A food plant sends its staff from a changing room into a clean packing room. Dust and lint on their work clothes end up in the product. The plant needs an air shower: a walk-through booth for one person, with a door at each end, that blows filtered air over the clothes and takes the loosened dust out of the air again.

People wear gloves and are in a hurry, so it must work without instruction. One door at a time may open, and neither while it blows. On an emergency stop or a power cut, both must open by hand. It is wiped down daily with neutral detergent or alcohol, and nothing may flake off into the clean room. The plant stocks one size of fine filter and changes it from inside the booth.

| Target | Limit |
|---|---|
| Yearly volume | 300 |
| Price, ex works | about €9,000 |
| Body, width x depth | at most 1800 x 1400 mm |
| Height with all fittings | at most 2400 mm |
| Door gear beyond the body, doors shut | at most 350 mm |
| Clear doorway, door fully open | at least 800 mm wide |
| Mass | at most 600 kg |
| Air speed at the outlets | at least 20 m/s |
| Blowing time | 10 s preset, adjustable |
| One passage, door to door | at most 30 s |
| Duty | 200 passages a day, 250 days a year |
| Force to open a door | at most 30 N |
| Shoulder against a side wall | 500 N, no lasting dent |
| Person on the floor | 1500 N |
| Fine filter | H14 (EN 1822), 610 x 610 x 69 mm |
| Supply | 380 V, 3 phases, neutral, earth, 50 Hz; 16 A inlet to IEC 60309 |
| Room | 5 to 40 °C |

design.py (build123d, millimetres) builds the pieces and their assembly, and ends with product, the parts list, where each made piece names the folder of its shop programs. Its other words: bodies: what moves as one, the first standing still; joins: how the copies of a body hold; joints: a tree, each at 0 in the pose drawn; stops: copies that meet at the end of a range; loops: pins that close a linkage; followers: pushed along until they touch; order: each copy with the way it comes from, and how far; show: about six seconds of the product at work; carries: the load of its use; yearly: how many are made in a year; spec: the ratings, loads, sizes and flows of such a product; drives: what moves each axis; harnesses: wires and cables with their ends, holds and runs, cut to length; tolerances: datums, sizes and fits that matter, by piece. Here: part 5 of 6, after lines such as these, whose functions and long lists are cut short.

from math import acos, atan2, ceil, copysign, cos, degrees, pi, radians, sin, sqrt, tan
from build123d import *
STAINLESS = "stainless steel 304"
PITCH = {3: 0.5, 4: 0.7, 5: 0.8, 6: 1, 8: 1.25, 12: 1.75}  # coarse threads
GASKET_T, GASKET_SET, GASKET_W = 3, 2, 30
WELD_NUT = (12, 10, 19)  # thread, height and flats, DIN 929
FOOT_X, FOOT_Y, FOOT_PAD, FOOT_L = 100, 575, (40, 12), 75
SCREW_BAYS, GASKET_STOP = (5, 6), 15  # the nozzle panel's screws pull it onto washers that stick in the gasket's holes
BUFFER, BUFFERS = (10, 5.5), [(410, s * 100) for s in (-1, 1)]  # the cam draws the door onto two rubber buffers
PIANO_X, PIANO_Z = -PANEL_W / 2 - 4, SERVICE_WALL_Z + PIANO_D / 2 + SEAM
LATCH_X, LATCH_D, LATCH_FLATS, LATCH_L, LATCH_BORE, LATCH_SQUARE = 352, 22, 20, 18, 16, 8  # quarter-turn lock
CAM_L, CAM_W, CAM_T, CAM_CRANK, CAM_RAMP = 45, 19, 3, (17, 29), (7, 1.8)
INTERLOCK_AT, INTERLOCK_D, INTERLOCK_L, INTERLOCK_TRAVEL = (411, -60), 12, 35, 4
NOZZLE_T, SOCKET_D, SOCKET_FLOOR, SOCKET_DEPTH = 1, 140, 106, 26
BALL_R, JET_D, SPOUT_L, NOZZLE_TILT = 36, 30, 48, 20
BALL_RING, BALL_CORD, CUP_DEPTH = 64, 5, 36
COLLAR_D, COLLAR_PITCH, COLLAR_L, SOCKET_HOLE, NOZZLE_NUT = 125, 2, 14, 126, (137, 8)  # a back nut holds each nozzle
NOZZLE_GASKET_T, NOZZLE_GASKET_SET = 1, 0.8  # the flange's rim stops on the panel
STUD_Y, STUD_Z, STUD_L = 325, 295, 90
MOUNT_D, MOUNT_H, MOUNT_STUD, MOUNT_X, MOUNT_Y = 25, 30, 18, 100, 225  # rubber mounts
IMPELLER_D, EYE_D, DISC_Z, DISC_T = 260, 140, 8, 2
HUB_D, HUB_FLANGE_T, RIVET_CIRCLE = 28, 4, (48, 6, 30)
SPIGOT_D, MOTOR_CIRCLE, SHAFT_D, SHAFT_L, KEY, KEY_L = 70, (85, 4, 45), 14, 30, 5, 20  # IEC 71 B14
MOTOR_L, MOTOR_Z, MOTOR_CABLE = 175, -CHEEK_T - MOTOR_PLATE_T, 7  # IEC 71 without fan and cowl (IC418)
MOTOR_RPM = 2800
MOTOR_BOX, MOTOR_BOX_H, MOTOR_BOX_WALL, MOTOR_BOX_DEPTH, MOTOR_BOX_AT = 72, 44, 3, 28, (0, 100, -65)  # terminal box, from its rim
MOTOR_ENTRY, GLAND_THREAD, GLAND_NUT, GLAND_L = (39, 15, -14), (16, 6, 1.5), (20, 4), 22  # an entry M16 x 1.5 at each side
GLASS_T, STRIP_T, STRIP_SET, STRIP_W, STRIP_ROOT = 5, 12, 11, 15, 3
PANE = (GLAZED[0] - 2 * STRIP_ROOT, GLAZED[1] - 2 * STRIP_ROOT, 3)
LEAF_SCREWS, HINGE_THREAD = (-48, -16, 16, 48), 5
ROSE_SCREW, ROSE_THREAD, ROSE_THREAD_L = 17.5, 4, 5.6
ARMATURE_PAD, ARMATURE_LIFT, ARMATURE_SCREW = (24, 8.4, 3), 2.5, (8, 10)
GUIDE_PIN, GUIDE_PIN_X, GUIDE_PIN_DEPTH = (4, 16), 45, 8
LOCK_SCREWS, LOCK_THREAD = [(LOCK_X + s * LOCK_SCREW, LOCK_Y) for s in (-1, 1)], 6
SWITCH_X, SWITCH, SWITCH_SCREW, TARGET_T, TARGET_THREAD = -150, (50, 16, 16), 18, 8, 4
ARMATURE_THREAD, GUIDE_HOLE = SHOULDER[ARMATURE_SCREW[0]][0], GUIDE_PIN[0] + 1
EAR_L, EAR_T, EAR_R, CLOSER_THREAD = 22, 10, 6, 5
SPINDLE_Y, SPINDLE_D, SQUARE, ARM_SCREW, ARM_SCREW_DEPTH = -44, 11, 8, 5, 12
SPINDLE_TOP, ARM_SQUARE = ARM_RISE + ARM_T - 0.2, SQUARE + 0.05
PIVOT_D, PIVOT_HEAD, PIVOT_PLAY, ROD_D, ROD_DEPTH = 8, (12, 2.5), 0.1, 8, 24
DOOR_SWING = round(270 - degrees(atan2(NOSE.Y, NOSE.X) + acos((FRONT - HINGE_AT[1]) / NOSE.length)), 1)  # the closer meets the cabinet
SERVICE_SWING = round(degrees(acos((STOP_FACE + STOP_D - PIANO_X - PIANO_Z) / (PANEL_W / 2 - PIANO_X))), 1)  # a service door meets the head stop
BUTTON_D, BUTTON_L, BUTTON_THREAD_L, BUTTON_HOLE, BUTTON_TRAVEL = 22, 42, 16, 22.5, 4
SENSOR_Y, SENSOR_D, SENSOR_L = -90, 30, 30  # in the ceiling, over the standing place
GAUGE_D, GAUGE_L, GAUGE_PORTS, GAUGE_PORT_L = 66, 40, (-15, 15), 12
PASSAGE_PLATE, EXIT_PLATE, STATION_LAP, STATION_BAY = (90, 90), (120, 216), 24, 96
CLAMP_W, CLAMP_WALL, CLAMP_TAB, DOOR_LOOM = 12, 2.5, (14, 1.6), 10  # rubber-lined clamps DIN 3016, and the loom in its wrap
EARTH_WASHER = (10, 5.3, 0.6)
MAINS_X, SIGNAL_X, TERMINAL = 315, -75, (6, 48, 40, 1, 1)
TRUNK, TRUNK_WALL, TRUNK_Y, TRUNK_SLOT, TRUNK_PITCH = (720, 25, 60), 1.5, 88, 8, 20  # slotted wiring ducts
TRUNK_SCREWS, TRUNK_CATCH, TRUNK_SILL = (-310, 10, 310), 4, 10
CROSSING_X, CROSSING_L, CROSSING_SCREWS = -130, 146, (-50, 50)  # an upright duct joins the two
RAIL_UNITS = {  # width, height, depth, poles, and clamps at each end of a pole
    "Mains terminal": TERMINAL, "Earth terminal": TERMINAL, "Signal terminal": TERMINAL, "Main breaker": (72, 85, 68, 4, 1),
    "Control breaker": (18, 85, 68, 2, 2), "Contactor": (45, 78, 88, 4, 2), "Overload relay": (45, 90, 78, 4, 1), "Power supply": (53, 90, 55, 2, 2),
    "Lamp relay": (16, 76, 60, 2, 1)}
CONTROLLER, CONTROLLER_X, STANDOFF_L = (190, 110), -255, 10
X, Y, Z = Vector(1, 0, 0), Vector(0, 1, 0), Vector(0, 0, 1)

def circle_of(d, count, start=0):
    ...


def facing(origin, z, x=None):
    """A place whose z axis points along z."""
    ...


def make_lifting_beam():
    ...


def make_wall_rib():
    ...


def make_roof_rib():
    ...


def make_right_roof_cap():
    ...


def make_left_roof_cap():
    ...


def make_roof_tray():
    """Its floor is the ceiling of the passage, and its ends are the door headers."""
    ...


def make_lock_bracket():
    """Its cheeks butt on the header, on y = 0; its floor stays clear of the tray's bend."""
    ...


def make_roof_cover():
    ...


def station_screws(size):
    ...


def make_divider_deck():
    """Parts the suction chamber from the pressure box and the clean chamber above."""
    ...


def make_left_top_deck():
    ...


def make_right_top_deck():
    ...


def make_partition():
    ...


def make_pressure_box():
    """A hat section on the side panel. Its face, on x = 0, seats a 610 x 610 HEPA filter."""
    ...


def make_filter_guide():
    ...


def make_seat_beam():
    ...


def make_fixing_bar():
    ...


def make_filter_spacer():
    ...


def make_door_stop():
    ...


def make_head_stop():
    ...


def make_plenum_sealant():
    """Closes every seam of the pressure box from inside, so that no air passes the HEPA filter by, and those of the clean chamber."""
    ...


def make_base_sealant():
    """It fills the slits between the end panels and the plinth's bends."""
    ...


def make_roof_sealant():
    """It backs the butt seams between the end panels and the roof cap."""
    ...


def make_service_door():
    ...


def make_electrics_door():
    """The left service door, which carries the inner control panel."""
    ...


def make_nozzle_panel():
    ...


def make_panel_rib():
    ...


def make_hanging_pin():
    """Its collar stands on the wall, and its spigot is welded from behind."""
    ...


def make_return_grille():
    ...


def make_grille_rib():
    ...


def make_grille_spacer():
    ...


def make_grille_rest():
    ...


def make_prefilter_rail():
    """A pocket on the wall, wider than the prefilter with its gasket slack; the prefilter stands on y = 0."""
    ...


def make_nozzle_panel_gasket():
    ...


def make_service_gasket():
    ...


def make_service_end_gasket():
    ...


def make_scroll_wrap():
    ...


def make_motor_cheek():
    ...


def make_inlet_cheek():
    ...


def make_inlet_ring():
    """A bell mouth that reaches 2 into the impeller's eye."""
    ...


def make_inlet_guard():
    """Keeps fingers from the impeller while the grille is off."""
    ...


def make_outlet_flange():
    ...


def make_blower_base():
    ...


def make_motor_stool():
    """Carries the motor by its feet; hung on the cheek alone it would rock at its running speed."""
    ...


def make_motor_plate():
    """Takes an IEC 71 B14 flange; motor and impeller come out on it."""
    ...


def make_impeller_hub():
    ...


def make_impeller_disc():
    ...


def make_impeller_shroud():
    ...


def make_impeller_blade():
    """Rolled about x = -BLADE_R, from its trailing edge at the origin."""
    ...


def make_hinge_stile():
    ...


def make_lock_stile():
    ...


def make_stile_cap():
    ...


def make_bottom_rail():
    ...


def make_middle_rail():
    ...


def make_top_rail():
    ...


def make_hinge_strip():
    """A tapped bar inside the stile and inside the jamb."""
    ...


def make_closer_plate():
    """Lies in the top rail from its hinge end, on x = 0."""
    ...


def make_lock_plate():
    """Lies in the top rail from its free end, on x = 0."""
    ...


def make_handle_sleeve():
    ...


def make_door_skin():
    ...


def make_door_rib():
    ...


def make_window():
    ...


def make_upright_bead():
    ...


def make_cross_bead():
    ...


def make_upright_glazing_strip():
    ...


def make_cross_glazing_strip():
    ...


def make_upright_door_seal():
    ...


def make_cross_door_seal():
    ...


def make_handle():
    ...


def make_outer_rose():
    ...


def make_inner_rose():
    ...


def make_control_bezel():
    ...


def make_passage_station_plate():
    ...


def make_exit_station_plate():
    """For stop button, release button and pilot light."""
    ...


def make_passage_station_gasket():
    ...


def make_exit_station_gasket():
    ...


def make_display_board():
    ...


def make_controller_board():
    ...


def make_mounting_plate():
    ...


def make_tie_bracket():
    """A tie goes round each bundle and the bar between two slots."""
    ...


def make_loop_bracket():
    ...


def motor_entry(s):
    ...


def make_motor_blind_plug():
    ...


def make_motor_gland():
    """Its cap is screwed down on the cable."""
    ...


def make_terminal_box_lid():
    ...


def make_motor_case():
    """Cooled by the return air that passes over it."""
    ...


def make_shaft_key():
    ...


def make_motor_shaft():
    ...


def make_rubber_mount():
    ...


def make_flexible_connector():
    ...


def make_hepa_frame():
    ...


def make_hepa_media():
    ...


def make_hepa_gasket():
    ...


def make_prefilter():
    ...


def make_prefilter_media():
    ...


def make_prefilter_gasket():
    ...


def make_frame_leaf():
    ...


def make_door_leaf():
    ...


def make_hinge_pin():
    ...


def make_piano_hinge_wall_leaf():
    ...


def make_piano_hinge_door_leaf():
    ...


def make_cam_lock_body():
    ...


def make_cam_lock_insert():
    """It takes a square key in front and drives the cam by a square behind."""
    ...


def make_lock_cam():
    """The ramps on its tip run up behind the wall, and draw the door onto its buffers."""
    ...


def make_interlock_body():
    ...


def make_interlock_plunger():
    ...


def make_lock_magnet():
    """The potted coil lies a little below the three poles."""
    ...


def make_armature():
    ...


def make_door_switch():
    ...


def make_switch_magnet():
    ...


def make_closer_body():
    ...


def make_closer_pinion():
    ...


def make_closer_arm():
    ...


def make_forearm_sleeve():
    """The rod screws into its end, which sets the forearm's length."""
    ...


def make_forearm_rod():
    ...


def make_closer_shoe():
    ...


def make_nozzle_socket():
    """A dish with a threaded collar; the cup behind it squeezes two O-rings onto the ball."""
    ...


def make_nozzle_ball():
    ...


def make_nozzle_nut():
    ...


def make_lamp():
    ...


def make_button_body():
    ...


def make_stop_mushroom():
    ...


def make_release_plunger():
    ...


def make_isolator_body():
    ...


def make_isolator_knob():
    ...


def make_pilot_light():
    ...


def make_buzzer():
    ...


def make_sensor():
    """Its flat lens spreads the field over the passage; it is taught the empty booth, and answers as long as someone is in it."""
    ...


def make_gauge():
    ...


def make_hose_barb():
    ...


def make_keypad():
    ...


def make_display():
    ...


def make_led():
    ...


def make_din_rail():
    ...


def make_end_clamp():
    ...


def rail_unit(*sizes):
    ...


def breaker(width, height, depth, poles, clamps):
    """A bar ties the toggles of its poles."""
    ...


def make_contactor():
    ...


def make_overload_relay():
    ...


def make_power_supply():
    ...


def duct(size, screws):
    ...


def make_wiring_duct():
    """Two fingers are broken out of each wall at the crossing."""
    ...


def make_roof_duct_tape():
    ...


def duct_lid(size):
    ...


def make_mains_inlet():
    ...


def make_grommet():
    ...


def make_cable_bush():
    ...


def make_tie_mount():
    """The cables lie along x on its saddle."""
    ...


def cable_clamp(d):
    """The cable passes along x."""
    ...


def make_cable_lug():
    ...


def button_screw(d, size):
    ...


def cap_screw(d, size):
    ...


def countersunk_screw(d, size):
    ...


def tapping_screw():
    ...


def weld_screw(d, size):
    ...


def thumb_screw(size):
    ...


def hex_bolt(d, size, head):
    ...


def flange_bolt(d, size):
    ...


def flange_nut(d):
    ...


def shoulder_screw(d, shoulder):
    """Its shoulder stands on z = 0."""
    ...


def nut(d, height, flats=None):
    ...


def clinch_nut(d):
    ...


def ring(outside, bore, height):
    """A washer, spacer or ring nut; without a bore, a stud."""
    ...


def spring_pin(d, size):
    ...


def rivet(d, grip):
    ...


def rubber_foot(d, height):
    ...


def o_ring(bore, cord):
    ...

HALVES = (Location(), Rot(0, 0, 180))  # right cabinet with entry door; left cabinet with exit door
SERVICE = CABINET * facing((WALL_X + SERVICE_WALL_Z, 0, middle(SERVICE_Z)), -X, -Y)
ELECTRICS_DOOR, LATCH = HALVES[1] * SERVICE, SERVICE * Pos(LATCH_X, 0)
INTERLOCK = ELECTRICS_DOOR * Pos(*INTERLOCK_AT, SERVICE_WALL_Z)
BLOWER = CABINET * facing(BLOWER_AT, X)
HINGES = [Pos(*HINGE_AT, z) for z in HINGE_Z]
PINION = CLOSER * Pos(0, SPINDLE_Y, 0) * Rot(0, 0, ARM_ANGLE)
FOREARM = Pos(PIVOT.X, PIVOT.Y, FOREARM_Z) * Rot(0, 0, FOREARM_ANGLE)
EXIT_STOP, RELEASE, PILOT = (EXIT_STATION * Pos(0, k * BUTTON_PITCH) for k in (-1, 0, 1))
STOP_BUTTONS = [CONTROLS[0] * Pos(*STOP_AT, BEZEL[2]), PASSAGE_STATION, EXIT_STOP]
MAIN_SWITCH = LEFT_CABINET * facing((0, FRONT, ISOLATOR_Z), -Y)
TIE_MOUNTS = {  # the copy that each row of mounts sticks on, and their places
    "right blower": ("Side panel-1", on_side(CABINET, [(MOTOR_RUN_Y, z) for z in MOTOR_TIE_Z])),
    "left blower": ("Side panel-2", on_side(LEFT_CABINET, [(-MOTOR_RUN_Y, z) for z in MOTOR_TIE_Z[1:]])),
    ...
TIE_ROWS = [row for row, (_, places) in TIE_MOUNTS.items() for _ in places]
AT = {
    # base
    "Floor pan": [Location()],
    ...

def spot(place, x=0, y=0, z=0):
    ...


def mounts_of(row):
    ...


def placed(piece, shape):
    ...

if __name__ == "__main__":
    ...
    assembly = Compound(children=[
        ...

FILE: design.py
        *placed("Divider deck", make_divider_deck()),  # Divider deck
        *placed("Right top deck", make_right_top_deck()),  # Right top deck
        *placed("Left top deck", make_left_top_deck()),  # Left top deck
        *placed("Partition", make_partition()),  # Partition
        *placed("Pressure box", make_pressure_box()),  # Pressure box
        *placed("Filter guide", make_filter_guide()),  # Filter guide
        *placed("Seat beam", make_seat_beam()),  # Seat beam
        *placed("Filter stud", weld_screw(8, STUD_L)),  # Filter stud
        *placed("Door stop", make_door_stop()),  # Door stop
        *placed("Wall nut", clinch_nut(5)),  # Wall nut
        *placed("Hanging pin", make_hanging_pin()),  # Hanging pin
        *placed("Prefilter rail", make_prefilter_rail()),  # Prefilter rail
        *placed("Grille rest", make_grille_rest()),  # Grille rest
        *placed("Piano hinge nut", clinch_nut(4)),  # Piano hinge nut
        *placed("Divider nut", clinch_nut(5)),  # Divider nut
        *placed("Tapping nut", clinch_nut(5)),  # Tapping nut
        *placed("Plinth bolt", flange_bolt(6, 12)),  # Plinth bolt
        *placed("Plenum sealant", make_plenum_sealant()),  # Plenum sealant
        *placed("Base sealant", make_base_sealant()),  # Base sealant
        *placed("Tie mount", make_tie_mount()),  # Tie mount
        *placed("Loop bracket", make_loop_bracket()),  # Loop bracket
        *placed("Clamp stud", ring(5, 0, 12)),  # Clamp stud
        *placed("Motor cable clamp", cable_clamp(MOTOR_CABLE)),  # Motor cable clamp
        *placed("Loom clamp", cable_clamp(DOOR_LOOM)),  # Loom clamp
        *placed("Clamp nut", flange_nut(5)),  # Clamp nut
        *placed("Right roof cap", make_right_roof_cap()),  # Right roof cap
        *placed("Left roof cap", make_left_roof_cap()),  # Left roof cap
        *placed("Lifting beam", make_lifting_beam()),  # Lifting beam
        *placed("Lifting weld nut", nut(*WELD_NUT)),  # Lifting weld nut
        *placed("Blanking screw", hex_bolt(12, 16, 7.5)),  # Blanking screw
        *placed("Roof nut", clinch_nut(6)),  # Roof nut
        *placed("Roof bolt", flange_bolt(6, 12)),  # Roof bolt
        *placed("Roof tray", make_roof_tray()),  # Roof tray
        *placed("Ceiling rib", make_roof_rib()),  # Ceiling rib
        *placed("Tray bolt", flange_bolt(6, 12)),  # Tray bolt
        *placed("Roof sealant", make_roof_sealant()),  # Roof sealant
        *placed("Head stop", make_head_stop()),  # Head stop
        *placed("Head stop screw", button_screw(5, 10)),  # Head stop screw
        *placed("Lock bracket", make_lock_bracket()),  # Lock bracket
        *placed("Lock bracket nut", clinch_nut(6)),  # Lock bracket nut
        *placed("Ceiling nut", clinch_nut(4)),  # Ceiling nut
        *placed("Shoe nut", clinch_nut(5)),  # Shoe nut
        *placed("Cover nut", clinch_nut(5)),  # Cover nut

        *placed("Roof cover", make_roof_cover()),  # Roof cover
        *placed("Cover rib", make_roof_rib()),  # Cover rib
        *placed("Cover screw", button_screw(5, 10)),  # Cover screw
        *placed("Grommet", make_grommet()),  # Grommet
        *placed("Cable bush", make_cable_bush()),  # Cable bush
        *placed("Roof duct tape", make_roof_duct_tape()),  # Roof duct tape
        *placed("Roof duct", duct(TRUNK[0], TRUNK_SCREWS)),  # Roof duct
        *placed("Roof duct lid", duct_lid(TRUNK[0])),  # Roof duct lid
        *placed("Rubber mount", make_rubber_mount()),  # Rubber mount
        *placed("Blower base", make_blower_base()),  # Blower base
        *placed("Mount nut", flange_nut(6)),  # Mount nut
        *placed("Blower base nut", clinch_nut(6)),  # Blower base nut
        *placed("Motor stool", make_motor_stool()),  # Motor stool
        *placed("Stool bolt", flange_bolt(6, 12)),  # Stool bolt
        *placed("Stool nut", clinch_nut(6)),  # Stool nut
        *placed("Motor foot bolt", hex_bolt(6, 16, 4)),  # Motor foot bolt
        *placed("Motor cheek", make_motor_cheek()),  # Motor cheek
        *placed("Cheek nut", clinch_nut(5)),  # Cheek nut
        *placed("Scroll wrap", make_scroll_wrap()),  # Scroll wrap
        *placed("Inlet cheek", make_inlet_cheek()),  # Inlet cheek
        *placed("Inlet ring", make_inlet_ring()),  # Inlet ring
        *placed("Inlet guard", make_inlet_guard()),  # Inlet guard
        *placed("Outlet flange", make_outlet_flange()),  # Outlet flange
        *placed("Motor plate", make_motor_plate()),  # Motor plate
        *placed("Motor plate bolt", flange_bolt(5, 10)),  # Motor plate bolt
        *placed("Motor case", make_motor_case()),  # Motor case
        *placed("Terminal box lid", make_terminal_box_lid()),  # Terminal box lid
        *placed("Motor gland", make_motor_gland()),  # Motor gland
        *placed("Motor blind plug", make_motor_blind_plug()),  # Motor blind plug
        *placed("Motor shaft", make_motor_shaft()),  # Motor shaft
        *placed("Motor screw", flange_bolt(6, 12)),  # Motor screw
        *placed("Shaft key", make_shaft_key()),  # Shaft key
        *placed("Impeller hub", make_impeller_hub()),  # Impeller hub
        *placed("Impeller disc", make_impeller_disc()),  # Impeller disc
        *placed("Impeller blade", make_impeller_blade()),  # Impeller blade
        *placed("Impeller shroud", make_impeller_shroud()),  # Impeller shroud
        *placed("Hub rivet", rivet(4, HUB_FLANGE_T + DISC_T)),  # Hub rivet
        *placed("Hub washer", ring(20, 5.3, 3)),  # Hub washer
        *placed("Hub screw", cap_screw(5, 14)),  # Hub screw
        *placed("Flexible connector", make_flexible_connector()),  # Flexible connector
        *placed("Connector bolt", flange_bolt(5, 10)),  # Connector bolt
        *placed("HEPA gasket", make_hepa_gasket()),  # HEPA gasket
        *placed("HEPA frame", make_hepa_frame()),  # HEPA frame
        *placed("HEPA filter media", make_hepa_media()),  # HEPA filter media
        *placed("Filter spacer", make_filter_spacer()),  # Filter spacer
        *placed("Fixing bar", make_fixing_bar()),  # Fixing bar
        *placed("Fixing bar nut", nut(8, 6.8)),  # Fixing bar nut
        *placed("Gasket stop washer", ring(GASKET_STOP, 5.3, GASKET_SET)),  # Gasket stop washer
        *placed("Nozzle panel gasket", make_nozzle_panel_gasket()),  # Nozzle panel gasket
        *placed("Service gasket", make_service_gasket()),  # Service gasket
        *placed("Service end gasket", make_service_end_gasket()),  # Service end gasket
        *placed("Service door buffer", rubber_foot(*BUFFER)),  # Service door buffer
        *placed("Prefilter", make_prefilter()),  # Prefilter
        *placed("Prefilter media", make_prefilter_media()),  # Prefilter media
        *placed("Prefilter gasket", make_prefilter_gasket()),  # Prefilter gasket
        *placed("Return grille", make_return_grille()),  # Return grille
        *placed("Grille rib", make_grille_rib()),  # Grille rib
        *placed("Grille spacer", make_grille_spacer()),  # Grille spacer
        *placed("Thumb screw", thumb_screw(35)),  # Thumb screw
        *placed("Nozzle panel", make_nozzle_panel()),  # Nozzle panel
        *placed("Panel rib", make_panel_rib()),  # Panel rib
        *placed("Nozzle socket", make_nozzle_socket()),  # Nozzle socket
        *placed("Nozzle ball", make_nozzle_ball()),  # Nozzle ball
        *placed("Front ball seal", o_ring(BALL_RING, BALL_CORD)),  # Front ball seal
        *placed("Rear ball seal", o_ring(BALL_RING, BALL_CORD)),  # Rear ball seal
        *placed("Nozzle gasket", ring(SOCKET_D - 4, SOCKET_HOLE, NOZZLE_GASKET_T)),  # Nozzle gasket
        *placed("Nozzle nut", make_nozzle_nut()),  # Nozzle nut
        *placed("Panel screw", button_screw(5, 10)),  # Panel screw
        *placed("Service door", make_service_door()),  # Service door
        *placed("Electrics door", make_electrics_door()),  # Electrics door
        *placed("Service door rib", make_wall_rib()),  # Service door rib
        *placed("Piano hinge wall leaf", make_piano_hinge_wall_leaf()),  # Piano hinge wall leaf
        *placed("Piano hinge door leaf", make_piano_hinge_door_leaf()),  # Piano hinge door leaf
        *placed("Piano hinge screw", button_screw(4, 8)),  # Piano hinge screw
        *placed("Cam lock body", make_cam_lock_body()),  # Cam lock body
        *placed("Cam lock insert", make_cam_lock_insert()),  # Cam lock insert
        *placed("Cam lock nut", nut(LATCH_D, 4, 27)),  # Cam lock nut
        *placed("Lock cam", make_lock_cam()),  # Lock cam
        *placed("Lock cam bolt", flange_bolt(6, 12)),  # Lock cam bolt
        *placed("Interlock switch body", make_interlock_body()),  # Interlock switch body
        *placed("Interlock switch plunger", make_interlock_plunger()),  # Interlock switch plunger
        *placed("Interlock nut", nut(INTERLOCK_D, 6)),  # Interlock nut
        *placed("Door earth stud", ring(5, 0, 12)),  # Door earth stud
        *placed("Door earth lug", make_cable_lug()),  # Door earth lug
        *placed("Door earth lock washer", ring(*EARTH_WASHER)),  # Door earth lock washer
        *placed("Door earth nut", nut(5, 4.7)),  # Door earth nut
        *placed("Hinge stile", make_hinge_stile()),  # Hinge stile
        *placed("Lock stile", make_lock_stile()),  # Lock stile
        *placed("Stile cap", make_stile_cap()),  # Stile cap
        *placed("Hinge strip", make_hinge_strip()),  # Hinge strip
        *placed("Bottom rail", make_bottom_rail()),  # Bottom rail
        *placed("Middle rail", make_middle_rail()),  # Middle rail
        *placed("Top rail", make_top_rail()),  # Top rail
        *placed("Closer plate", make_closer_plate()),  # Closer plate
        *placed("Lock plate", make_lock_plate()),  # Lock plate
        *placed("Handle sleeve", make_handle_sleeve()),  # Handle sleeve
        *placed("Door skin", make_door_skin()),  # Door skin
        *placed("Door rib", make_door_rib()),  # Door rib
        *placed("Upright bead", make_upright_bead()),  # Upright bead
        *placed("Cross bead", make_cross_bead()),  # Cross bead
        *placed("Bead screw", tapping_screw()),  # Bead screw
        *placed("Window", make_window()),  # Window
        *placed("Upright glazing strip", make_upright_glazing_strip()),  # Upright glazing strip
        *placed("Cross glazing strip", make_cross_glazing_strip()),  # Cross glazing strip
        *placed("Handle", make_handle()),  # Handle
        *placed("Outer rose", make_outer_rose()),  # Outer rose
        *placed("Inner rose", make_inner_rose()),  # Inner rose
        *placed("Handle screw", cap_screw(ROSE_THREAD, 50)),  # Handle screw
        *placed("Hinge frame leaf", make_frame_leaf()),  # Hinge frame leaf
        *placed("Hinge door leaf", make_door_leaf()),  # Hinge door leaf
        *placed("Hinge pin", make_hinge_pin()),  # Hinge pin
        *placed("Jamb screw", countersunk_screw(HINGE_THREAD, 10)),  # Jamb screw
        *placed("Stile screw", countersunk_screw(HINGE_THREAD, 10)),  # Stile screw
        *placed("Upright door seal", make_upright_door_seal()),  # Upright door seal
        *placed("Cross door seal", make_cross_door_seal()),  # Cross door seal
        *placed("Lock magnet", make_lock_magnet()),  # Lock magnet
        *placed("Lock screw", cap_screw(LOCK_THREAD, 65)),  # Lock screw
        *placed("Armature", make_armature()),  # Armature
        *placed("Armature guide pin", spring_pin(*GUIDE_PIN)),  # Armature guide pin
        *placed("Armature washer", ring(*ARMATURE_PAD)),  # Armature washer
        *placed("Armature screw", shoulder_screw(*ARMATURE_SCREW)),  # Armature screw
        *placed("Door switch", make_door_switch()),  # Door switch
        *placed("Door switch screw", button_screw(4, 20)),  # Door switch screw
        *placed("Switch magnet", make_switch_magnet()),  # Switch magnet
        *placed("Switch magnet screw", button_screw(TARGET_THREAD, 16)),  # Switch magnet screw
        *placed("Closer body", make_closer_body()),  # Closer body
        *placed("Closer screw", button_screw(CLOSER_THREAD, 20)),  # Closer screw
        *placed("Closer pinion", make_closer_pinion()),  # Closer pinion
        *placed("Closer arm", make_closer_arm()),  # Closer arm
        *placed("Arm washer", ring(15, 5.3, 1)),  # Arm washer
        *placed("Arm screw", button_screw(ARM_SCREW, 10)),  # Arm screw
        *placed("Forearm sleeve", make_forearm_sleeve()),  # Forearm sleeve
        *placed("Forearm rod", make_forearm_rod()),  # Forearm rod
        *placed("Forearm nut", nut(ROD_D, 4)),  # Forearm nut
        *placed("Closer shoe", make_closer_shoe()),  # Closer shoe
        *placed("Shoe screw", button_screw(5, 10)),  # Shoe screw
        *placed("Control bezel", make_control_bezel()),  # Control bezel
        *placed("Bezel screw", tapping_screw()),  # Bezel screw
        *placed("Display board", make_display_board()),  # Display board
        *placed("Display board screw", tapping_screw()),  # Display board screw
        *placed("Time display", make_display()),  # Time display
        *placed("Status LED", make_led()),  # Status LED
        *placed("Keypad", make_keypad()),  # Keypad
        *placed("Buzzer", make_buzzer()),  # Buzzer
        *placed("Buzzer nut", ring(28, BUTTON_D, 5)),  # Buzzer nut
        *placed("Station nut", clinch_nut(5)),  # Station nut
        *placed("Passage station gasket", make_passage_station_gasket()),  # Passage station gasket
        *placed("Exit station gasket", make_exit_station_gasket()),  # Exit station gasket
        *placed("Station stop washer", ring(GASKET_STOP, 5.3, GASKET_SET)),  # Station stop washer
        *placed("Passage station plate", make_passage_station_plate()),  # Passage station plate
        *placed("Exit station plate", make_exit_station_plate()),  # Exit station plate
        *placed("Station screw", button_screw(5, 10)),  # Station screw
        *placed("Stop button body", make_button_body()),  # Stop button body
        *placed("Stop button head", make_stop_mushroom()),  # Stop button head
        *placed("Release button body", make_button_body()),  # Release button body
        *placed("Release button head", make_release_plunger()),  # Release button head
        *placed("Pilot light", make_pilot_light()),  # Pilot light
        *placed("Button nut", ring(28, BUTTON_D, 5)),  # Button nut
        *placed("Photoelectric sensor", make_sensor()),
        *placed("Sensor nut", nut(SENSOR_D, 5, 36)),  # Sensor nut
        *placed("Filter gauge", make_gauge()),  # Filter gauge
        *placed("Gauge nut", ring(GAUGE_D + 10, GAUGE_D, 6)),  # Gauge nut
        *placed("Hose barb", make_hose_barb()),  # Hose barb
        *placed("Lamp", make_lamp()),  # Lamp
        *placed("Lamp screw", button_screw(4, 10)),  # Lamp screw
        *placed("Isolator body", make_isolator_body()),  # Isolator body
        *placed("Isolator knob", make_isolator_knob()),  # Isolator knob
        *placed("Isolator screw", button_screw(4, 10)),  # Isolator screw
        *placed("Isolator nut", clinch_nut(4)),  # Isolator nut
        *placed("Mains inlet", make_mains_inlet()),  # Mains inlet
        *placed("Mains inlet screw", button_screw(4, 12)),  # Mains inlet screw
        *placed("Mains inlet nut", clinch_nut(4)),  # Mains inlet nut
        *placed("Earth stud", ring(5, 0, 12)),  # Earth stud
        *placed("Earth lug", make_cable_lug()),  # Earth lug
        *placed("Earth lock washer", ring(*EARTH_WASHER)),  # Earth lock washer
        *placed("Earth nut", nut(5, 4.7)),  # Earth nut
        *placed("Mounting plate", make_mounting_plate()),  # Mounting plate
        *placed("Mounting stud", ring(5, 0, 12)),  # Mounting stud
        *placed("Mounting nut", nut(5, 4.7)),  # Mounting nut
        *placed("DIN rail", make_din_rail()),  # DIN rail
        *placed("DIN rail nut", clinch_nut(4)),  # DIN rail nut
        *placed("DIN rail screw", button_screw(4, 8)),  # DIN rail screw
        *placed("Mains terminal", rail_unit(*TERMINAL)),  # Mains terminal
        *placed("Earth terminal", rail_unit(*TERMINAL)),  # Earth terminal
        *placed("Main breaker", breaker(*RAIL_UNITS["Main breaker"])),  # Main breaker
        *placed("Control breaker", breaker(*RAIL_UNITS["Control breaker"])),  # Control breaker
        *placed("Contactor", make_contactor()),  # Contactor
        *placed("Overload relay", make_overload_relay()),  # Overload relay
        *placed("Power supply", make_power_supply()),  # Power supply
        *placed("Lamp relay", rail_unit(*RAIL_UNITS["Lamp relay"])),  # Lamp relay
        *placed("Signal terminal", rail_unit(*TERMINAL)),  # Signal terminal
        *placed("End clamp", make_end_clamp()),  # End clamp
        *placed("Wiring duct", make_wiring_duct()),  # Wiring duct
        *placed("Wiring duct lid", duct_lid(TRUNK[0])),  # Wiring duct lid
        *placed("Cross duct", duct(CROSSING_L, CROSSING_SCREWS)),  # Cross duct
        *placed("Cross duct lid", duct_lid(CROSSING_L)),  # Cross duct lid
        *placed("Wiring duct nut", clinch_nut(4)),  # Wiring duct nut
        *placed("Wiring duct screw", button_screw(4, 8)),  # Wiring duct screw
        *placed("Tie bracket", make_tie_bracket()),  # Tie bracket
        *placed("Tie bracket nut", clinch_nut(4)),  # Tie bracket nut
        *placed("Tie bracket screw", button_screw(4, 8)),  # Tie bracket screw
        *placed("Controller board", make_controller_board()),  # Controller board
        *placed("Board standoff", ring(4.2, 3, STANDOFF_L)),  # Board standoff
        *placed("Board screw", button_screw(3, 6)),  # Board screw
    ])

# ---------------------------------------------------------------- pieces
STEEL_LOOK, ZINC, RUBBER = "stainless steel", "zinc steel", "black rubber"
A2, NYLON, EPDM = (STAINLESS, STEEL_LOOK), ("PA6", "black plastic"), ("rubber EPDM", RUBBER)
SWITCHGEAR, PVC, BRASS, ALLOY = ("PA6 V0", "light grey plastic"), ("PVC", "grey plastic"), ("brass C360", "nickel"), ("aluminium 6063-T6", "aluminium")
POLISHED, PLATED = (STAINLESS, "chrome"), ("mild steel S235", ZINC)
SHARED_FOLDERS = {"Jamb strip": "hinge_strip", "Side rib": "wall_rib", "Service door rib": "wall_rib", "Ceiling rib": "roof_rib", "Cover rib": "roof_rib"}


def made(material, finish, *pieces):
    return {piece: {"folder": SHARED_FOLDERS.get(piece, piece.lower().replace(" ", "_")), "material": material, "finish": finish} for piece in pieces}


def standard(name, *pieces, finish=STEEL_LOOK):
    return {piece: {"bought": name, "finish": finish} for piece in pieces}


def for_stainless_sheet(name, *pieces):
    """Self-clinching parts of the hardened kind, rated for sheet to 90 HRB: ordinary ones are too soft for 304."""
    return {piece: {"bought": name, "material": "hardened stainless steel 17-4PH", "finish": STEEL_LOOK} for piece in pieces}


def bought(name, stuff, grams, *pieces, threads=()):
    """Stuff is the material and the finish."""
    return {piece: {"bought": name, "material": stuff[0], "finish": stuff[1], "grams": grams, "threads": list(threads)} for piece in pieces}


def male(d, start, end, pitch=0, at=(0, 0)):
    return {"male": True, "d": d, "pitch": pitch or PITCH[d], "from": [*at, start], "to": [*at, end]}


def female(*sizes, **more):
    return {**male(*sizes, **more), "male": False}


GLAND = male(GLAND_THREAD[0], 0, -GLAND_THREAD[1], GLAND_THREAD[2])
MOTOR = "three-phase fan motor IEC 71 B34, air over (IC418), 380 V 0.55 kW 2800 rpm"
HEPA_FILTER, PANEL_FILTER = "HEPA filter H14 610 x 610 x 69 with gasket", "panel air filter G4 760 x 490 x 15 with gasket"
SWIVEL_NOZZLE = "stainless swivel nozzle for air showers, flange 140, jet 30, with PTFE-coated seals"
DOOR_CLOSER, ARM_SET = "overhead door closer EN 1154 size 3, with backcheck", "standard arm set for an overhead door closer"
SEALANT, SILICONE = "neutral-cure silicone sealant for food rooms, gunned in place", ("silicone", "light grey rubber")
PIANO_HINGE, CAM_LOCK = "continuous hinge 40 x 1 x 300", "quarter-turn cam lock 22 for a square key"
STOP_BUTTON, PUSH_BUTTON = "emergency stop button 22, latching, 1 NC, 24 V 6 A", "push button 22, 1 NO, 24 V 6 A"
PLUNGER_SWITCH, ROTARY_SWITCH = "plunger interlock switch M12 with its cable, 24 V 3 A", "lockable rotary isolator switch, 4 poles, 400 V 20 A"

PIECES = {
    **made(*A2, "Floor pan", "Floor channel", "Plinth", "Plinth channel", "Foot beam", "Side panel", "Side rib", "Right inner wall", "Left inner wall",
           "Hinge end panel", "Supply end panel", "Exit end panel", "Control end panel", "Jamb strip", "Stop beam", "Divider deck", "Right top deck",
           "Left top deck", "Partition", "Pressure box", "Filter guide", "Seat beam", "Door stop", "Hanging pin", "Prefilter rail", "Grille rest",
           "Right roof cap", "Left roof cap", "Lifting beam", "Roof tray", "Ceiling rib", "Head stop", "Lock bracket", "Roof cover", "Cover rib",
           "Filter spacer", "Fixing bar", "Return grille", "Grille rib", "Grille spacer", "Nozzle panel", "Panel rib", "Service door",
           "Electrics door", "Service door rib", "Hinge stile", "Lock stile", "Stile cap", "Hinge strip", "Bottom rail", "Middle rail", "Top rail",
           "Closer plate", "Lock plate", "Handle sleeve", "Door skin", "Door rib", "Upright bead", "Cross bead", "Passage station plate",
           "Exit station plate", "Loop bracket", "Tie bracket"),
    **made(*POLISHED, "Handle", "Outer rose", "Inner rose"),
    **made("steel DC01", ZINC, "Blower base", "Motor stool", "Motor cheek", "Scroll wrap", "Inlet cheek", "Inlet ring", "Inlet guard",
           "Impeller disc", "Impeller blade", "Impeller shroud"),
    **made(*PLATED, "Outlet flange", "Motor plate", "Impeller hub"),
    **made("galvanised steel DX51D", ZINC, "Mounting plate"),
    **made("foam", "dark grey rubber", "Nozzle panel gasket", "Service gasket", "Service end gasket", "Upright door seal", "Cross door seal",
           "Passage station gasket", "Exit station gasket"),
    **made(*EPDM, "Upright glazing strip", "Cross glazing strip"),
    **made("ABS", "grey plastic", "Control bezel"),
    **made("FR4", "green plastic", "Display board", "Controller board"),
    # fasteners
    **standard("CLINCH M6", "Blower base nut", "Stool nut"),
    **standard("CLINCH M5", "Cheek nut"),
    **standard("CLINCH M4", "DIN rail nut", "Wiring duct nut", "Tie bracket nut"),
    **for_stainless_sheet("CLINCH M6", "Plinth nut", "Roof nut", "Lock bracket nut"),
    **for_stainless_sheet("CLINCH M5", "Wall nut", "Divider nut", "Tapping nut", "Shoe nut", "Cover nut", "Station nut"),
    **for_stainless_sheet("CLINCH M4", "Piano hinge nut", "Ceiling nut", "Isolator nut", "Mains inlet nut"),
    **for_stainless_sheet("STUD M5x12", "Door earth stud", "Earth stud", "Mounting stud", "Clamp stud"),
    **standard("STANDOFF M3x10", "Board standoff"),
    **standard("ISO7380 M3x6", "Board screw"),
    **standard("ISO7380 M4x8", "Piano hinge screw", "DIN rail screw", "Wiring duct screw", "Tie bracket screw"),
    **standard("ISO7380 M4x10", "Lamp screw", "Isolator screw"),
    **standard("ISO7380 M4x12", "Mains inlet screw"),
    **standard("ISO7380 M4x16 with nylon patch", "Switch magnet screw"),
    **standard("ISO7380 M4x20 with nylon patch", "Door switch screw"),
    **standard("ISO7380 M5x10", "Cover screw", "Panel screw", "Station screw"),
    **standard("ISO7380 M5x10 with thread lock", "Head stop screw", "Shoe screw", "Arm screw"),
    **standard("ISO7380 M5x20 with thread lock", "Closer screw"),
    **standard("ISO10642 M5x10 with thread lock", "Jamb screw", "Stile screw"),
    **standard("ISO4762 M4x50 with thread lock", "Handle screw"),
    **standard("ISO4762 M5x14 with thread lock", "Hub screw"),
    **standard("ISO4762 M6x65 with thread lock", "Lock screw"),
    **standard("ISO4017 M6x16 with thread lock", "Motor foot bolt"),
    **standard("ISO4017 M12x16", "Blanking screw"),
    **standard("TAPPING 2.9x9.5", "Bead screw", "Bezel screw", "Display board screw"),
    **standard("ISO4032 M5", "Door earth nut", "Earth nut", "Mounting nut"),
    **standard("ISO4032 M8", "Fixing bar nut"),
    **standard("ISO4035 M12", "Foot lock nut"),
    **standard("ISO4035 M12x1", "Interlock nut"),
    **standard("RIVET 4x6", "Hub rivet", finish=ZINC),
    **bought("serrated flange bolt DIN 6921 M6x12, A2", A2, 7, "Floor bolt", "Plinth bolt", "Roof bolt", "Tray bolt", "Stool bolt", "Motor screw",
             "Lock cam bolt", threads=[male(6, 0, -12)]),
    **bought("serrated flange bolt DIN 6921 M5x10, A2", A2, 4, "Motor plate bolt", "Connector bolt", threads=[male(5, 0, -10)]),
    **bought("serrated flange nut DIN 6923 M6, A2", A2, 3, "Mount nut", threads=[female(6, 0, 6)]),
    **bought("serrated flange nut DIN 6923 M5, A2", A2, 2, "Clamp nut", threads=[female(5, 0, 5)]),
    **bought("weld nut DIN 929 M12, A2", A2, 15, "Foot weld nut", "Lifting weld nut", threads=[female(WELD_NUT[0], 0, WELD_NUT[1])]),
    **bought("weld screw M8x90, A2", A2, 40, "Filter stud", threads=[male(8, 0, STUD_L)]),
    **bought("knurled thumb screw DIN 464 M5x35", A2, 18, "Thumb screw", threads=[male(5, 0, -35)]),
    **bought("shoulder screw ISO 7379 8 x 10, A2, with thread lock", A2, 11, "Armature screw", threads=[male(ARMATURE_THREAD, 0, -11)]),
    **bought("thick washer DIN 7349 5.3 x 15 x 2, A2", A2, 2.5, "Gasket stop washer", "Station stop washer"),
    **bought("shaft end washer 5.3 x 20 x 3, A2", A2, 7, "Hub washer"),
    **bought("wide washer 5.3 x 15 x 1, A2", A2, 1.2, "Arm washer"),
    **bought("serrated lock washer DIN 6798 M5, A2", A2, 0.3, "Door earth lock washer", "Earth lock washer"),
    **bought("spring pin ISO 8752 4 x 16, A2", A2, 1, "Armature guide pin"),
    **bought("parallel key DIN 6885 A 5 x 5 x 20", ("steel C45", "steel"), 4, "Shaft key"),
    # shell
    **bought("levelling foot M12, pad 40", A2, 140, "Levelling foot", threads=[male(WELD_NUT[0], FOOT_PAD[1], FOOT_L)]),
    **bought(SEALANT, SILICONE, 345, "Plenum sealant"),
    **bought(SEALANT, SILICONE, 50, "Base sealant"),
    **bought(SEALANT, SILICONE, 55, "Roof sealant"),
    **bought("snap-in blanking plug 28", NYLON, 4, "Blanking plug"),
    **standard("FOOT 10x5.5", "Service door buffer", finish=RUBBER),
    **bought(PIANO_HINGE, A2, 75, "Piano hinge wall leaf"),
    **bought(PIANO_HINGE, A2, 55, "Piano hinge door leaf"),
    **bought(CAM_LOCK, A2, 36, "Cam lock body", threads=[male(LATCH_D, 0, 1 - LATCH_L, 1.5)]),
    **bought(CAM_LOCK, A2, 25, "Cam lock insert", threads=[female(6, 0.3 - LATCH_L - CAM_T, -7)]),
    **bought("thin nut M22x1.5, A2", A2, 8, "Cam lock nut", threads=[female(LATCH_D, 0, 4, 1.5)]),
    **bought("cranked cam 45 for a quarter-turn lock", A2, 25, "Lock cam"),
    # air path
    **bought(MOTOR, ("aluminium A380", "blue paint"), 5900, "Motor case", threads=[
        *[female(6, 0, -12, at=at) for at in circle_of(*MOTOR_CIRCLE)],
        *[{**GLAND, "male": False, **{end: spot(facing(MOTOR_BOX_AT, Y) * motor_entry(s), *GLAND[end]) for end in ("from", "to")}} for s in (-1, 1)]]),
    **bought("cable gland M16x1.5 for cables of 4.5 to 10, EN 62444", ("PA6", "grey plastic"), 7, "Motor gland", threads=[GLAND]),
    **bought("blind plug M16x1.5", ("PA6", "grey plastic"), 3, "Motor blind plug", threads=[GLAND]),
    **bought(MOTOR, ("aluminium A380", "blue paint"), 70, "Terminal box lid"),
    **bought(MOTOR, ("steel C45", "steel"), 100, "Motor shaft", threads=[female(5, SHAFT_L, SHAFT_L - 13)]),
    **bought("rubber anti-vibration mount 25 x 30 with two M6 studs", ("rubber NR", RUBBER), 35, "Rubber mount",
             threads=[male(6, 0, -MOUNT_STUD), male(6, MOUNT_H, MOUNT_H + MOUNT_STUD)]),
    **bought("flexible duct connector 116 x 70 of coated fabric, with steel flanges", ("fabric", "grey plastic"), 260, "Flexible connector"),
    **bought(HEPA_FILTER, ALLOY, 2200, "HEPA frame"),
    **bought(HEPA_FILTER, ("glass fibre paper", "white plastic"), 1500, "HEPA filter media"),
    **bought(HEPA_FILTER, ("foam", RUBBER), 30, "HEPA gasket"),
    **bought(PANEL_FILTER, ALLOY, 590, "Prefilter"),
    **bought(PANEL_FILTER, ("polyester fleece", "white plastic"), 240, "Prefilter media"),
    **bought(PANEL_FILTER, ("foam", RUBBER), 12, "Prefilter gasket"),
    **bought(SWIVEL_NOZZLE, POLISHED, 420, "Nozzle socket", threads=[male(COLLAR_D, -1, -COLLAR_L, COLLAR_PITCH)]),
    **bought(SWIVEL_NOZZLE, POLISHED, 115, "Nozzle ball"),
    **bought(SWIVEL_NOZZLE, EPDM, 5, "Front ball seal", "Rear ball seal"),
    **bought("flat gasket 126 x 136 x 1", ("silicone", "white rubber"), 2.5, "Nozzle gasket"),
    **bought("back nut M125x2 for a swivel nozzle", ("PA6-GF30", "grey plastic"), 26, "Nozzle nut", threads=[female(COLLAR_D, 0, NOZZLE_NUT[1], COLLAR_PITCH)]),
    **bought("differential pressure gauge 0 to 500 Pa", ("ABS", "white plastic"), 170, "Filter gauge", threads=[male(GAUGE_D, 0, -16, 1.5)]),
    **bought("ring nut M66x1.5", NYLON, 8, "Gauge nut", threads=[female(GAUGE_D, 0, 6, 1.5)]),
    **bought("hose barb M5 for 4 mm tube", A2, 3, "Hose barb", threads=[male(5, 0, -5)]),
    # doors
    **bought(f"toughened safety glass {PANE[0]} x {PANE[1]} x {GLASS_T}, EN 12150", ("glass", "clear"), 8600, "Window"),
    **bought("loose-pin hinge 125, frame leaf", A2, 150, "Hinge frame leaf"),
    **bought("loose-pin hinge 125, door leaf", A2, 120, "Hinge door leaf"),
    **bought("loose-pin hinge 125, knurled pin", A2, 50, "Hinge pin"),
    **bought("electromagnetic lock 1800 N with its cable, 24 V 6 W", ALLOY, 900, "Lock magnet"),
    **bought("armature plate of an electromagnetic lock", PLATED, 390, "Armature"),
    **bought("rubber washer 8.4 x 24 x 3", EPDM, 1.5, "Armature washer"),
    **bought("reed door switch with its cable, 24 V 0.5 A", ("ABS", "white plastic"), 20, "Door switch"),
    **bought("actuating magnet of a reed switch", ("ABS", "white plastic"), 15, "Switch magnet"),
    **bought(DOOR_CLOSER, ("aluminium A380", "aluminium"), 1200, "Closer body"),
    **bought(DOOR_CLOSER, ("steel C45", ZINC), 45, "Closer pinion", threads=[female(ARM_SCREW, SPINDLE_TOP, SPINDLE_TOP - ARM_SCREW_DEPTH)]),
    **bought(ARM_SET, A2, 225, "Closer arm"),
    **bought(ARM_SET, A2, 215, "Forearm sleeve"),
    **bought(ARM_SET, A2, 75, "Forearm rod", "Closer shoe"),
    **bought(ARM_SET, A2, 3, "Forearm nut"),
    # electrics
    **bought("appliance inlet IEC 60309, 3P+N+E, 400 V 16 A", ("PA6 V0", "red plastic"), 160, "Mains inlet"),
    **bought(ROTARY_SWITCH, ("PA6 V0", "yellow plastic"), 220, "Isolator body"),
    **bought(ROTARY_SWITCH, ("PA6 V0", "red plastic"), 30, "Isolator knob"),
    **bought("DIN rail EN 60715 35 x 7.5", PLATED, 170, "DIN rail"),
    **bought("feed-through terminal block 4 mm2, 800 V 32 A", SWITCHGEAR, 9, "Mains terminal", "Signal terminal"),
    **bought("protective earth terminal block 4 mm2", ("PA6 V0", "green plastic"), 20, "Earth terminal"),
    **bought("miniature circuit breaker C6, 4 poles, 400 V 6 A", SWITCHGEAR, 440, "Main breaker"),
    **bought("miniature circuit breaker C2, 1P+N with twin clamps, 230 V 2 A", SWITCHGEAR, 110, "Control breaker"),
    **bought("contactor 3 poles with twin clamps, 400 V 9 A, coil 24 V DC 5 W", SWITCHGEAR, 480, "Contactor"),
    **bought("thermal overload relay 1 to 1.6 A, 400 V", SWITCHGEAR, 200, "Overload relay"),
    **bought("power supply 230 V to 24 V DC, 60 W, with twin clamps", SWITCHGEAR, 190, "Power supply"),
    **bought("relay 230 V 6 A, coil 24 V DC", SWITCHGEAR, 60, "Lamp relay"),
    **bought("end clamp for terminal blocks", SWITCHGEAR, 6, "End clamp"),
    **bought("slotted wiring duct 25 x 60", PVC, 160, "Wiring duct", "Roof duct"),
    **bought("wiring duct lid 25", PVC, 55, "Wiring duct lid", "Roof duct lid"),
    **bought(f"slotted wiring duct 25 x 60, cut to {CROSSING_L}", PVC, 33, "Cross duct"),
    **bought(f"wiring duct lid 25, cut to {CROSSING_L}", PVC, 11, "Cross duct lid"),
    **bought("double-sided acrylic foam tape 19 x 1", ("foam", "grey plastic"), 10, "Roof duct tape"),
    **bought("snap-in grommet 25", NYLON, 2, "Grommet"),
    **bought("snap-in cable bush 10", NYLON, 1, "Cable bush"),
    **bought("cable tie mount 25 x 25 with acrylic adhesive", NYLON, 2, "Tie mount"),
    **bought(f"rubber-lined cable clamp DIN 3016, {MOTOR_CABLE} x {CLAMP_W}", A2, 5, "Motor cable clamp"),
    **bought(f"rubber-lined cable clamp DIN 3016, {DOOR_LOOM} x {CLAMP_W}", A2, 6, "Loom clamp"),
    **bought("ring cable lug M5", ("copper", "tin"), 1.5, "Earth lug", "Door earth lug"),
    **bought("recessed LED luminaire 600 x 70 with C14 inlet, 230 V 18 W", ("PC", "white plastic"), 700, "Lamp"),
    **bought(STOP_BUTTON, NYLON, 35, "Stop button body", threads=[male(BUTTON_D, 0, -BUTTON_THREAD_L, 1)]),
    **bought(STOP_BUTTON, ("PA6", "red plastic"), 10, "Stop button head"),
    **bought(PUSH_BUTTON, NYLON, 30, "Release button body", threads=[male(BUTTON_D, 0, -BUTTON_THREAD_L, 1)]),
    **bought(PUSH_BUTTON, ("PA6", "green plastic"), 3, "Release button head"),
    **bought(PLUNGER_SWITCH, BRASS, 25, "Interlock switch body", threads=[male(INTERLOCK_D, 0, -12, 1)]),
    **bought(PLUNGER_SWITCH, A2, 2.5, "Interlock switch plunger"),
    **bought("LED pilot light 22, 24 V 0.5 W", ("PC", "green plastic"), 20, "Pilot light", threads=[male(BUTTON_D, 0, -BUTTON_THREAD_L, 1)]),
    **bought("panel buzzer 22, 24 V 0.5 W", NYLON, 20, "Buzzer", threads=[male(BUTTON_D, 0, -BUTTON_THREAD_L, 1)]),
    **bought("ring nut M22x1", NYLON, 1.5, "Button nut", "Buzzer nut", threads=[female(BUTTON_D, 0, 5, 1)]),
    **bought("photoelectric presence sensor M30 for ceilings with its cable, flat lens, field 50 degrees, 24 V 0.7 W", ("PC", "black plastic"), 35,
             "Photoelectric sensor", threads=[male(SENSOR_D, 0, -20, 1.5)]),
    **bought("thin nut M30x1.5", NYLON, 2.5, "Sensor nut", threads=[female(SENSOR_D, 0, 5, 1.5)]),
    **bought("LED display, two digits of 20 mm", ("ABS", "black plastic"), 8, "Time display"),
    **bought("membrane keypad, three keys", ("PET", "dark grey plastic"), 2, "Keypad"),
    **standard("LED 5", "Status LED", finish="green plastic"),
}

# ---------------------------------------------------------------- bodies and joins
# Pieces that differ between the halves, the right one first
WALLS, TOP_DECKS, ROOF_CAPS = (tuple(f"{hand} {piece}" for hand in ("Right", "Left")) for piece in ("inner wall", "top deck", "roof cap"))
HINGE_ENDS, LOCK_ENDS = ("Hinge end panel", "Supply end panel"), ("Exit end panel", "Control end panel")
SERVICE_DOORS = ("Service door", "Electrics door")
HANDS, DOORS = ("right", "left"), ("entry", "exit")

def copies(*pieces, half=None):
    """The names of the pieces' copies, or of those in one half. A pair of pieces counts as one."""
    names = []
    for piece in pieces:
        own = copies(*piece) if isinstance(piece, tuple) else [f"{piece}-{k + 1}" for k in range(len(AT[piece]))]
        names += own if half is None else own[half * len(own) // 2:(half + 1) * len(own) // 2]
    return names


def joined(kind, host, *pieces):
    """The copies of each piece are shared out evenly among those of the host."""
    hosts = host if isinstance(host, list) else copies(host)
    return [[name, hosts[k * len(hosts) // len(copies(piece))], kind] for piece in pieces for k, name in enumerate(copies(piece))]


JOINS = [
    # TIG stitch welds; laps of thin sheet are spot welded; the pans' corners and the filter studs' heads are welded tight
    *joined("weld", "Floor pan", "Floor channel"),
    *joined("weld", "Plinth", "Plinth channel", "Foot beam"),
    *joined("weld", "Foot beam", "Foot weld nut"),
    *joined("weld", "Side panel", HINGE_ENDS, LOCK_ENDS, "Divider deck", TOP_DECKS, "Partition", "Pressure box"),
    *joined("weld", WALLS, HINGE_ENDS, LOCK_ENDS, "Divider deck", TOP_DECKS, "Partition", "Hanging pin", "Prefilter rail", "Grille rest"),
    *joined("weld", "Left inner wall", "Loop bracket"),
    *joined("weld", "Pressure box", "Divider deck", TOP_DECKS, "Filter guide", "Seat beam", "Filter stud"),
    *joined("weld", HINGE_ENDS, "Jamb strip", "Stop beam"),
    *joined("weld", "Stop beam", "Jamb strip", "Side panel"),
    *joined("weld", [name for half in (0, 1) for name in copies(HINGE_ENDS, LOCK_ENDS, half=half)], "Door stop"),
    *joined("weld", ROOF_CAPS, "Lifting beam"),
    *joined("weld", "Lifting beam", "Lifting weld nut"),
    *joined("weld", "Roof tray", "Lock bracket"),
    *joined("weld", "Blower base", "Motor cheek", "Inlet cheek"),
    *joined("weld", "Scroll wrap", "Motor cheek", "Inlet cheek", "Outlet flange"),
    *joined("weld", "Inlet ring", "Inlet cheek", "Inlet guard"),
    *joined("weld", "Impeller disc", "Impeller blade"),
    *joined("weld", "Impeller shroud", "Impeller blade"),
    *joined("weld", "Return grille", "Grille rib", "Grille spacer"),
    *joined("weld", "Nozzle panel", "Panel rib"),
    *joined("weld", SERVICE_DOORS, "Piano hinge door leaf"),
    *joined("weld", "Hinge stile", "Bottom rail", "Middle rail", "Top rail", "Door skin", "Hinge strip"),
    *joined("weld", "Lock stile", "Bottom rail", "Middle rail", "Top rail", "Door skin"),
    *joined("weld", [name for half in (0, 1) for name in copies("Hinge stile", "Lock stile", half=half)], "Stile cap"),
    *joined("weld", [name for half in (0, 1) for name in copies("Lock stile", "Middle rail", half=half)], "Handle sleeve"),
    *joined("weld", "Top rail", "Closer plate", "Lock plate"),
    *joined("weld", copies("Handle")[::2], "Outer rose"),
    *joined("weld", copies("Handle")[1::2], "Inner rose"),
    # self-clinching parts and pins
    *joined("press", "Plinth", "Plinth nut"),
    *joined("press", WALLS, "Wall nut", "Piano hinge nut"),
    *joined("press", ["Right inner wall-1"] * len(station_screws(PASSAGE_PLATE)) + ["Exit end panel-1"] * len(station_screws(EXIT_PLATE)), "Station nut"),
    *joined("press", "Divider deck", "Divider nut"),
    *joined("press", "Right top deck", "Tapping nut"),
    *joined("press", "Left top deck", "Earth stud", "Mounting stud"),
    *joined("press", "Supply end panel", "Isolator nut"),
    *joined("press", ROOF_CAPS, "Roof nut"),
    *joined("press", "Left roof cap", "Mains inlet nut"),
    *joined("press", "Roof tray", "Ceiling nut", "Shoe nut", "Cover nut"),
    *joined("press", "Lock bracket", "Lock bracket nut"),
    *joined("press", "Blower base", "Blower base nut"),
    *joined("press", "Motor stool", "Stool nut"),
    *joined("press", "Motor cheek", "Cheek nut"),
    *joined("press", "Motor shaft", "Shaft key"),
    *joined("press", "Electrics door", "Door earth stud"),
    *joined("press", "Mounting plate", "DIN rail nut", "Wiring duct nut", "Tie bracket nut", "Board standoff"),
    *joined("press", copies(WALLS, "Loop bracket", "Electrics door"), "Clamp stud"),
    *joined("press", "Hinge frame leaf", "Hinge pin"),
    *joined("press", "Armature", "Armature guide pin"),
    # silicone, gunned in after welding and passivating
    *[join for host in ("Pressure box", "Side panel", "Divider deck", TOP_DECKS) for join in joined("glue", host, "Plenum sealant")],
    *[join for host in ("Plinth", HINGE_ENDS, LOCK_ENDS) for join in joined("glue", host, "Base sealant")],
    *[join for host in (ROOF_CAPS, HINGE_ENDS, LOCK_ENDS) for join in joined("glue", host, "Roof sealant")],
    # stiffeners behind outer faces are bonded; seals, tie mounts and keypads are self-adhesive
    *joined("glue", "Side panel", "Side rib"),
    *joined("glue", [TIE_MOUNTS[row][0] for row in TIE_ROWS], "Tie mount"),
    *joined("glue", "Roof tray", "Ceiling rib", "Roof duct tape"),
    *joined("glue", "Roof duct tape", "Roof duct"),
    *joined("glue", "Roof cover", "Cover rib"),
    *joined("glue", WALLS, "Nozzle panel gasket", "Service gasket", "Service end gasket", "Service door buffer"),
    *joined("glue", "Right inner wall", "Passage station gasket"),
    *joined("glue", "Exit end panel", "Exit station gasket"),
    *joined("glue", SERVICE_DOORS, "Service door rib"),
    *joined("glue", copies("Door skin")[::2], "Door rib"),
    *joined("glue", copies("Door skin")[1::2], "Door rib"),
    *joined("glue", "Window", "Upright glazing strip", "Cross glazing strip"),
    *joined("glue", [f"Door stop-{k}" for k in (1, 4, 3, 2)], "Upright door seal"),
    *joined("glue", ["Floor pan-1", "Head stop-1", "Floor pan-1", "Head stop-2"], "Cross door seal"),
    *joined("glue", "Control bezel", "Keypad"),
    *joined("glue", "HEPA frame", "HEPA filter media", "HEPA gasket"),
    *joined("glue", "Prefilter", "Prefilter media", "Prefilter gasket"),
    *joined("rests", copies("Seat beam")[::2], "HEPA frame"),
    *[join for k in (0, 1) for join in joined("rests", copies("Prefilter rail")[k::2], "Prefilter")],
    *joined("solder", "Display board", "Time display", "Status LED"),
    *joined("snap", "Plinth", "Blanking plug"),
    *joined("snap", "Roof tray", "Grommet", "Cable bush"),
    *joined("snap", "Roof duct", "Roof duct lid"),
    *joined("snap", "Wiring duct", "Wiring duct lid"),
    *joined("snap", "Cross duct", "Cross duct lid"),
    *joined("snap", "DIN rail", *RAIL_UNITS, "End clamp"),
]

BODIES, JOINTS, STOPS, LOOPS, DRIVES = {"shell": []}, [], [], [], []


def moving(name, kind, base, place, names, **more):
    """A body, and its joint along the place's z axis."""
    BODIES[name] = names
    JOINTS.append({"name": name, "type": kind, "on": base, "moves": name, "at": place.position, "axis": place.z_axis.direction, **more})


for half, (hand, end, turn) in enumerate(zip(HANDS, DOORS, HALVES)):
    door, arm, forearm = (f"{end} {name}" for name in ("door", "closer arm", "forearm"))
    hatch, latch, impeller = SERVICE_DOORS[half].lower(), f"{hand} cam lock", f"{hand} impeller"
    moving(door, "hinge", "shell", turn * HINGES[1], copies(
        "Hinge stile", "Lock stile", "Stile cap", "Hinge strip", "Bottom rail", "Middle rail", "Top rail", "Closer plate", "Lock plate",
        "Handle sleeve", "Door skin", "Door rib", "Upright bead", "Cross bead", "Bead screw", "Window", "Upright glazing strip",
        "Cross glazing strip", "Handle", "Outer rose", "Inner rose", "Handle screw", "Hinge door leaf", "Stile screw", "Armature",
        "Armature guide pin", "Armature washer", "Armature screw", "Switch magnet", "Switch magnet screw", "Closer body", "Closer screw", half=half),
        range=[0, DOOR_SWING], holds_by="hand")
    moving(arm, "hinge", door, turn * PINION, copies("Closer pinion", "Closer arm", "Arm washer", "Arm screw", half=half))
    moving(forearm, "hinge", arm, AT["Forearm sleeve"][half], copies("Forearm sleeve", "Forearm rod", "Forearm nut", half=half))
    LOOPS.append({"between": [forearm, "shell"], "at": spot(turn * FOREARM), "axis": Z})
    moving(impeller, "hinge", "shell", turn * BLOWER, copies(
        "Motor shaft", "Shaft key", "Impeller hub", "Impeller disc", "Impeller blade", "Impeller shroud", "Hub rivet", "Hub washer", "Hub screw", half=half))
    DRIVES.append({"joint": impeller, "by": copies("Motor case", "Motor shaft", half=half), "rated": 1.9, "peak": 4.2, "speed": 6 * MOTOR_RPM, "brake": False})
    moving(hatch, "hinge", "shell", turn * SERVICE * facing((PIANO_X, 0, PIANO_Z), -Y),
           copies(SERVICE_DOORS, "Service door rib", "Piano hinge door leaf", "Cam lock body", "Cam lock nut", half=half),
           range=[0, SERVICE_SWING], after={latch: 90})
    moving(latch, "hinge", hatch, turn * LATCH, copies("Cam lock insert", "Lock cam", "Lock cam bolt", half=half),
           range=[0, 90], holds_by=copies("Cam lock body", "Cam lock insert", half=half))
    STOPS += [{"joint": door, "at": 0, "between": copies("Armature", "Lock magnet", half=half)},
              {"joint": door, "at": DOOR_SWING, "between": copies("Closer body", HINGE_ENDS, half=half)},
              {"joint": hatch, "at": 0, "between": copies(SERVICE_DOORS, "Service door buffer", half=half)[:2]},
              {"joint": hatch, "at": SERVICE_SWING, "between": copies(SERVICE_DOORS, half=half) + copies("Head stop", half=1 - half)}]
BODIES["electrics door"] += [
    *copies("Control bezel", "Bezel screw", "Display board", "Display board screw", "Time display", "Status LED", "Keypad", half=1),
    *copies("Buzzer", "Buzzer nut", "Door earth stud", "Door earth lug", "Door earth lock washer", "Door earth nut"),
    *[copies(piece)[-1] for piece in ("Clamp stud", "Loom clamp", "Clamp nut")], *copies("Tie mount")[mounts_of("door")]]
for k, place in enumerate(AT["Nozzle ball"], 1):
    moving(f"nozzle {k}", "ball", "shell", place, [f"Nozzle ball-{k}"], range=[-NOZZLE_TILT, NOZZLE_TILT], holds_by=[f"Rear ball seal-{k}", f"Nozzle ball-{k}"])
for name, place, head in zip(("outer stop", "inner stop", "exit stop", "release"), (*STOP_BUTTONS, RELEASE), copies("Stop button head", "Release button head")):
    moving(f"{name} button", "slide", "shell", place, [head], range=[-BUTTON_TRAVEL, 0])
moving("main switch", "hinge", "shell", MAIN_SWITCH, ["Isolator knob-1"], range=[0, 90], holds_by=["Isolator body-1", "Isolator knob-1"])
moving("interlock", "slide", "shell", INTERLOCK, ["Interlock switch plunger-1"], range=[0, INTERLOCK_TRAVEL])


# ---------------------------------------------------------------- order of assembly
STOP_PARTS = ["Stop button body", "Stop button head"]


def put(piece, half=None, *path, travel=30, only=slice(None)):
    """Steps for the copies of a piece, or for a list of the pieces of one unit. They come along their own z axes,
    or by a path from their place outward, as it runs in the right half."""
    lots = {}
    for names in list(zip(*[copies(one, half=half) for one in (piece if isinstance(piece, list) else [piece])]))[only]:
        kind, _, k = names[0].rpartition("-")
        way = tuple(round(v) for v in AT[kind][int(k) - 1].z_axis.direction * copysign(1, travel))
        lots.setdefault(None if path else way, []).extend(names)
    return [{"put": names, **(way_in(half, path) if path else {"from": way, "travel": abs(travel)})} for way, names in lots.items()]


def way_in(half, path):
    moves = [move.rotate(Axis.Z, 180 * (half or 0)) for move in path]
    return {"path": moves} if len(moves) > 1 else {"from": moves[0].normalized(), "travel": moves[0].length} if moves else {}


def each(half, *pieces, travel=30):
    return [step for piece in pieces for step in put(piece, half, travel=travel)]
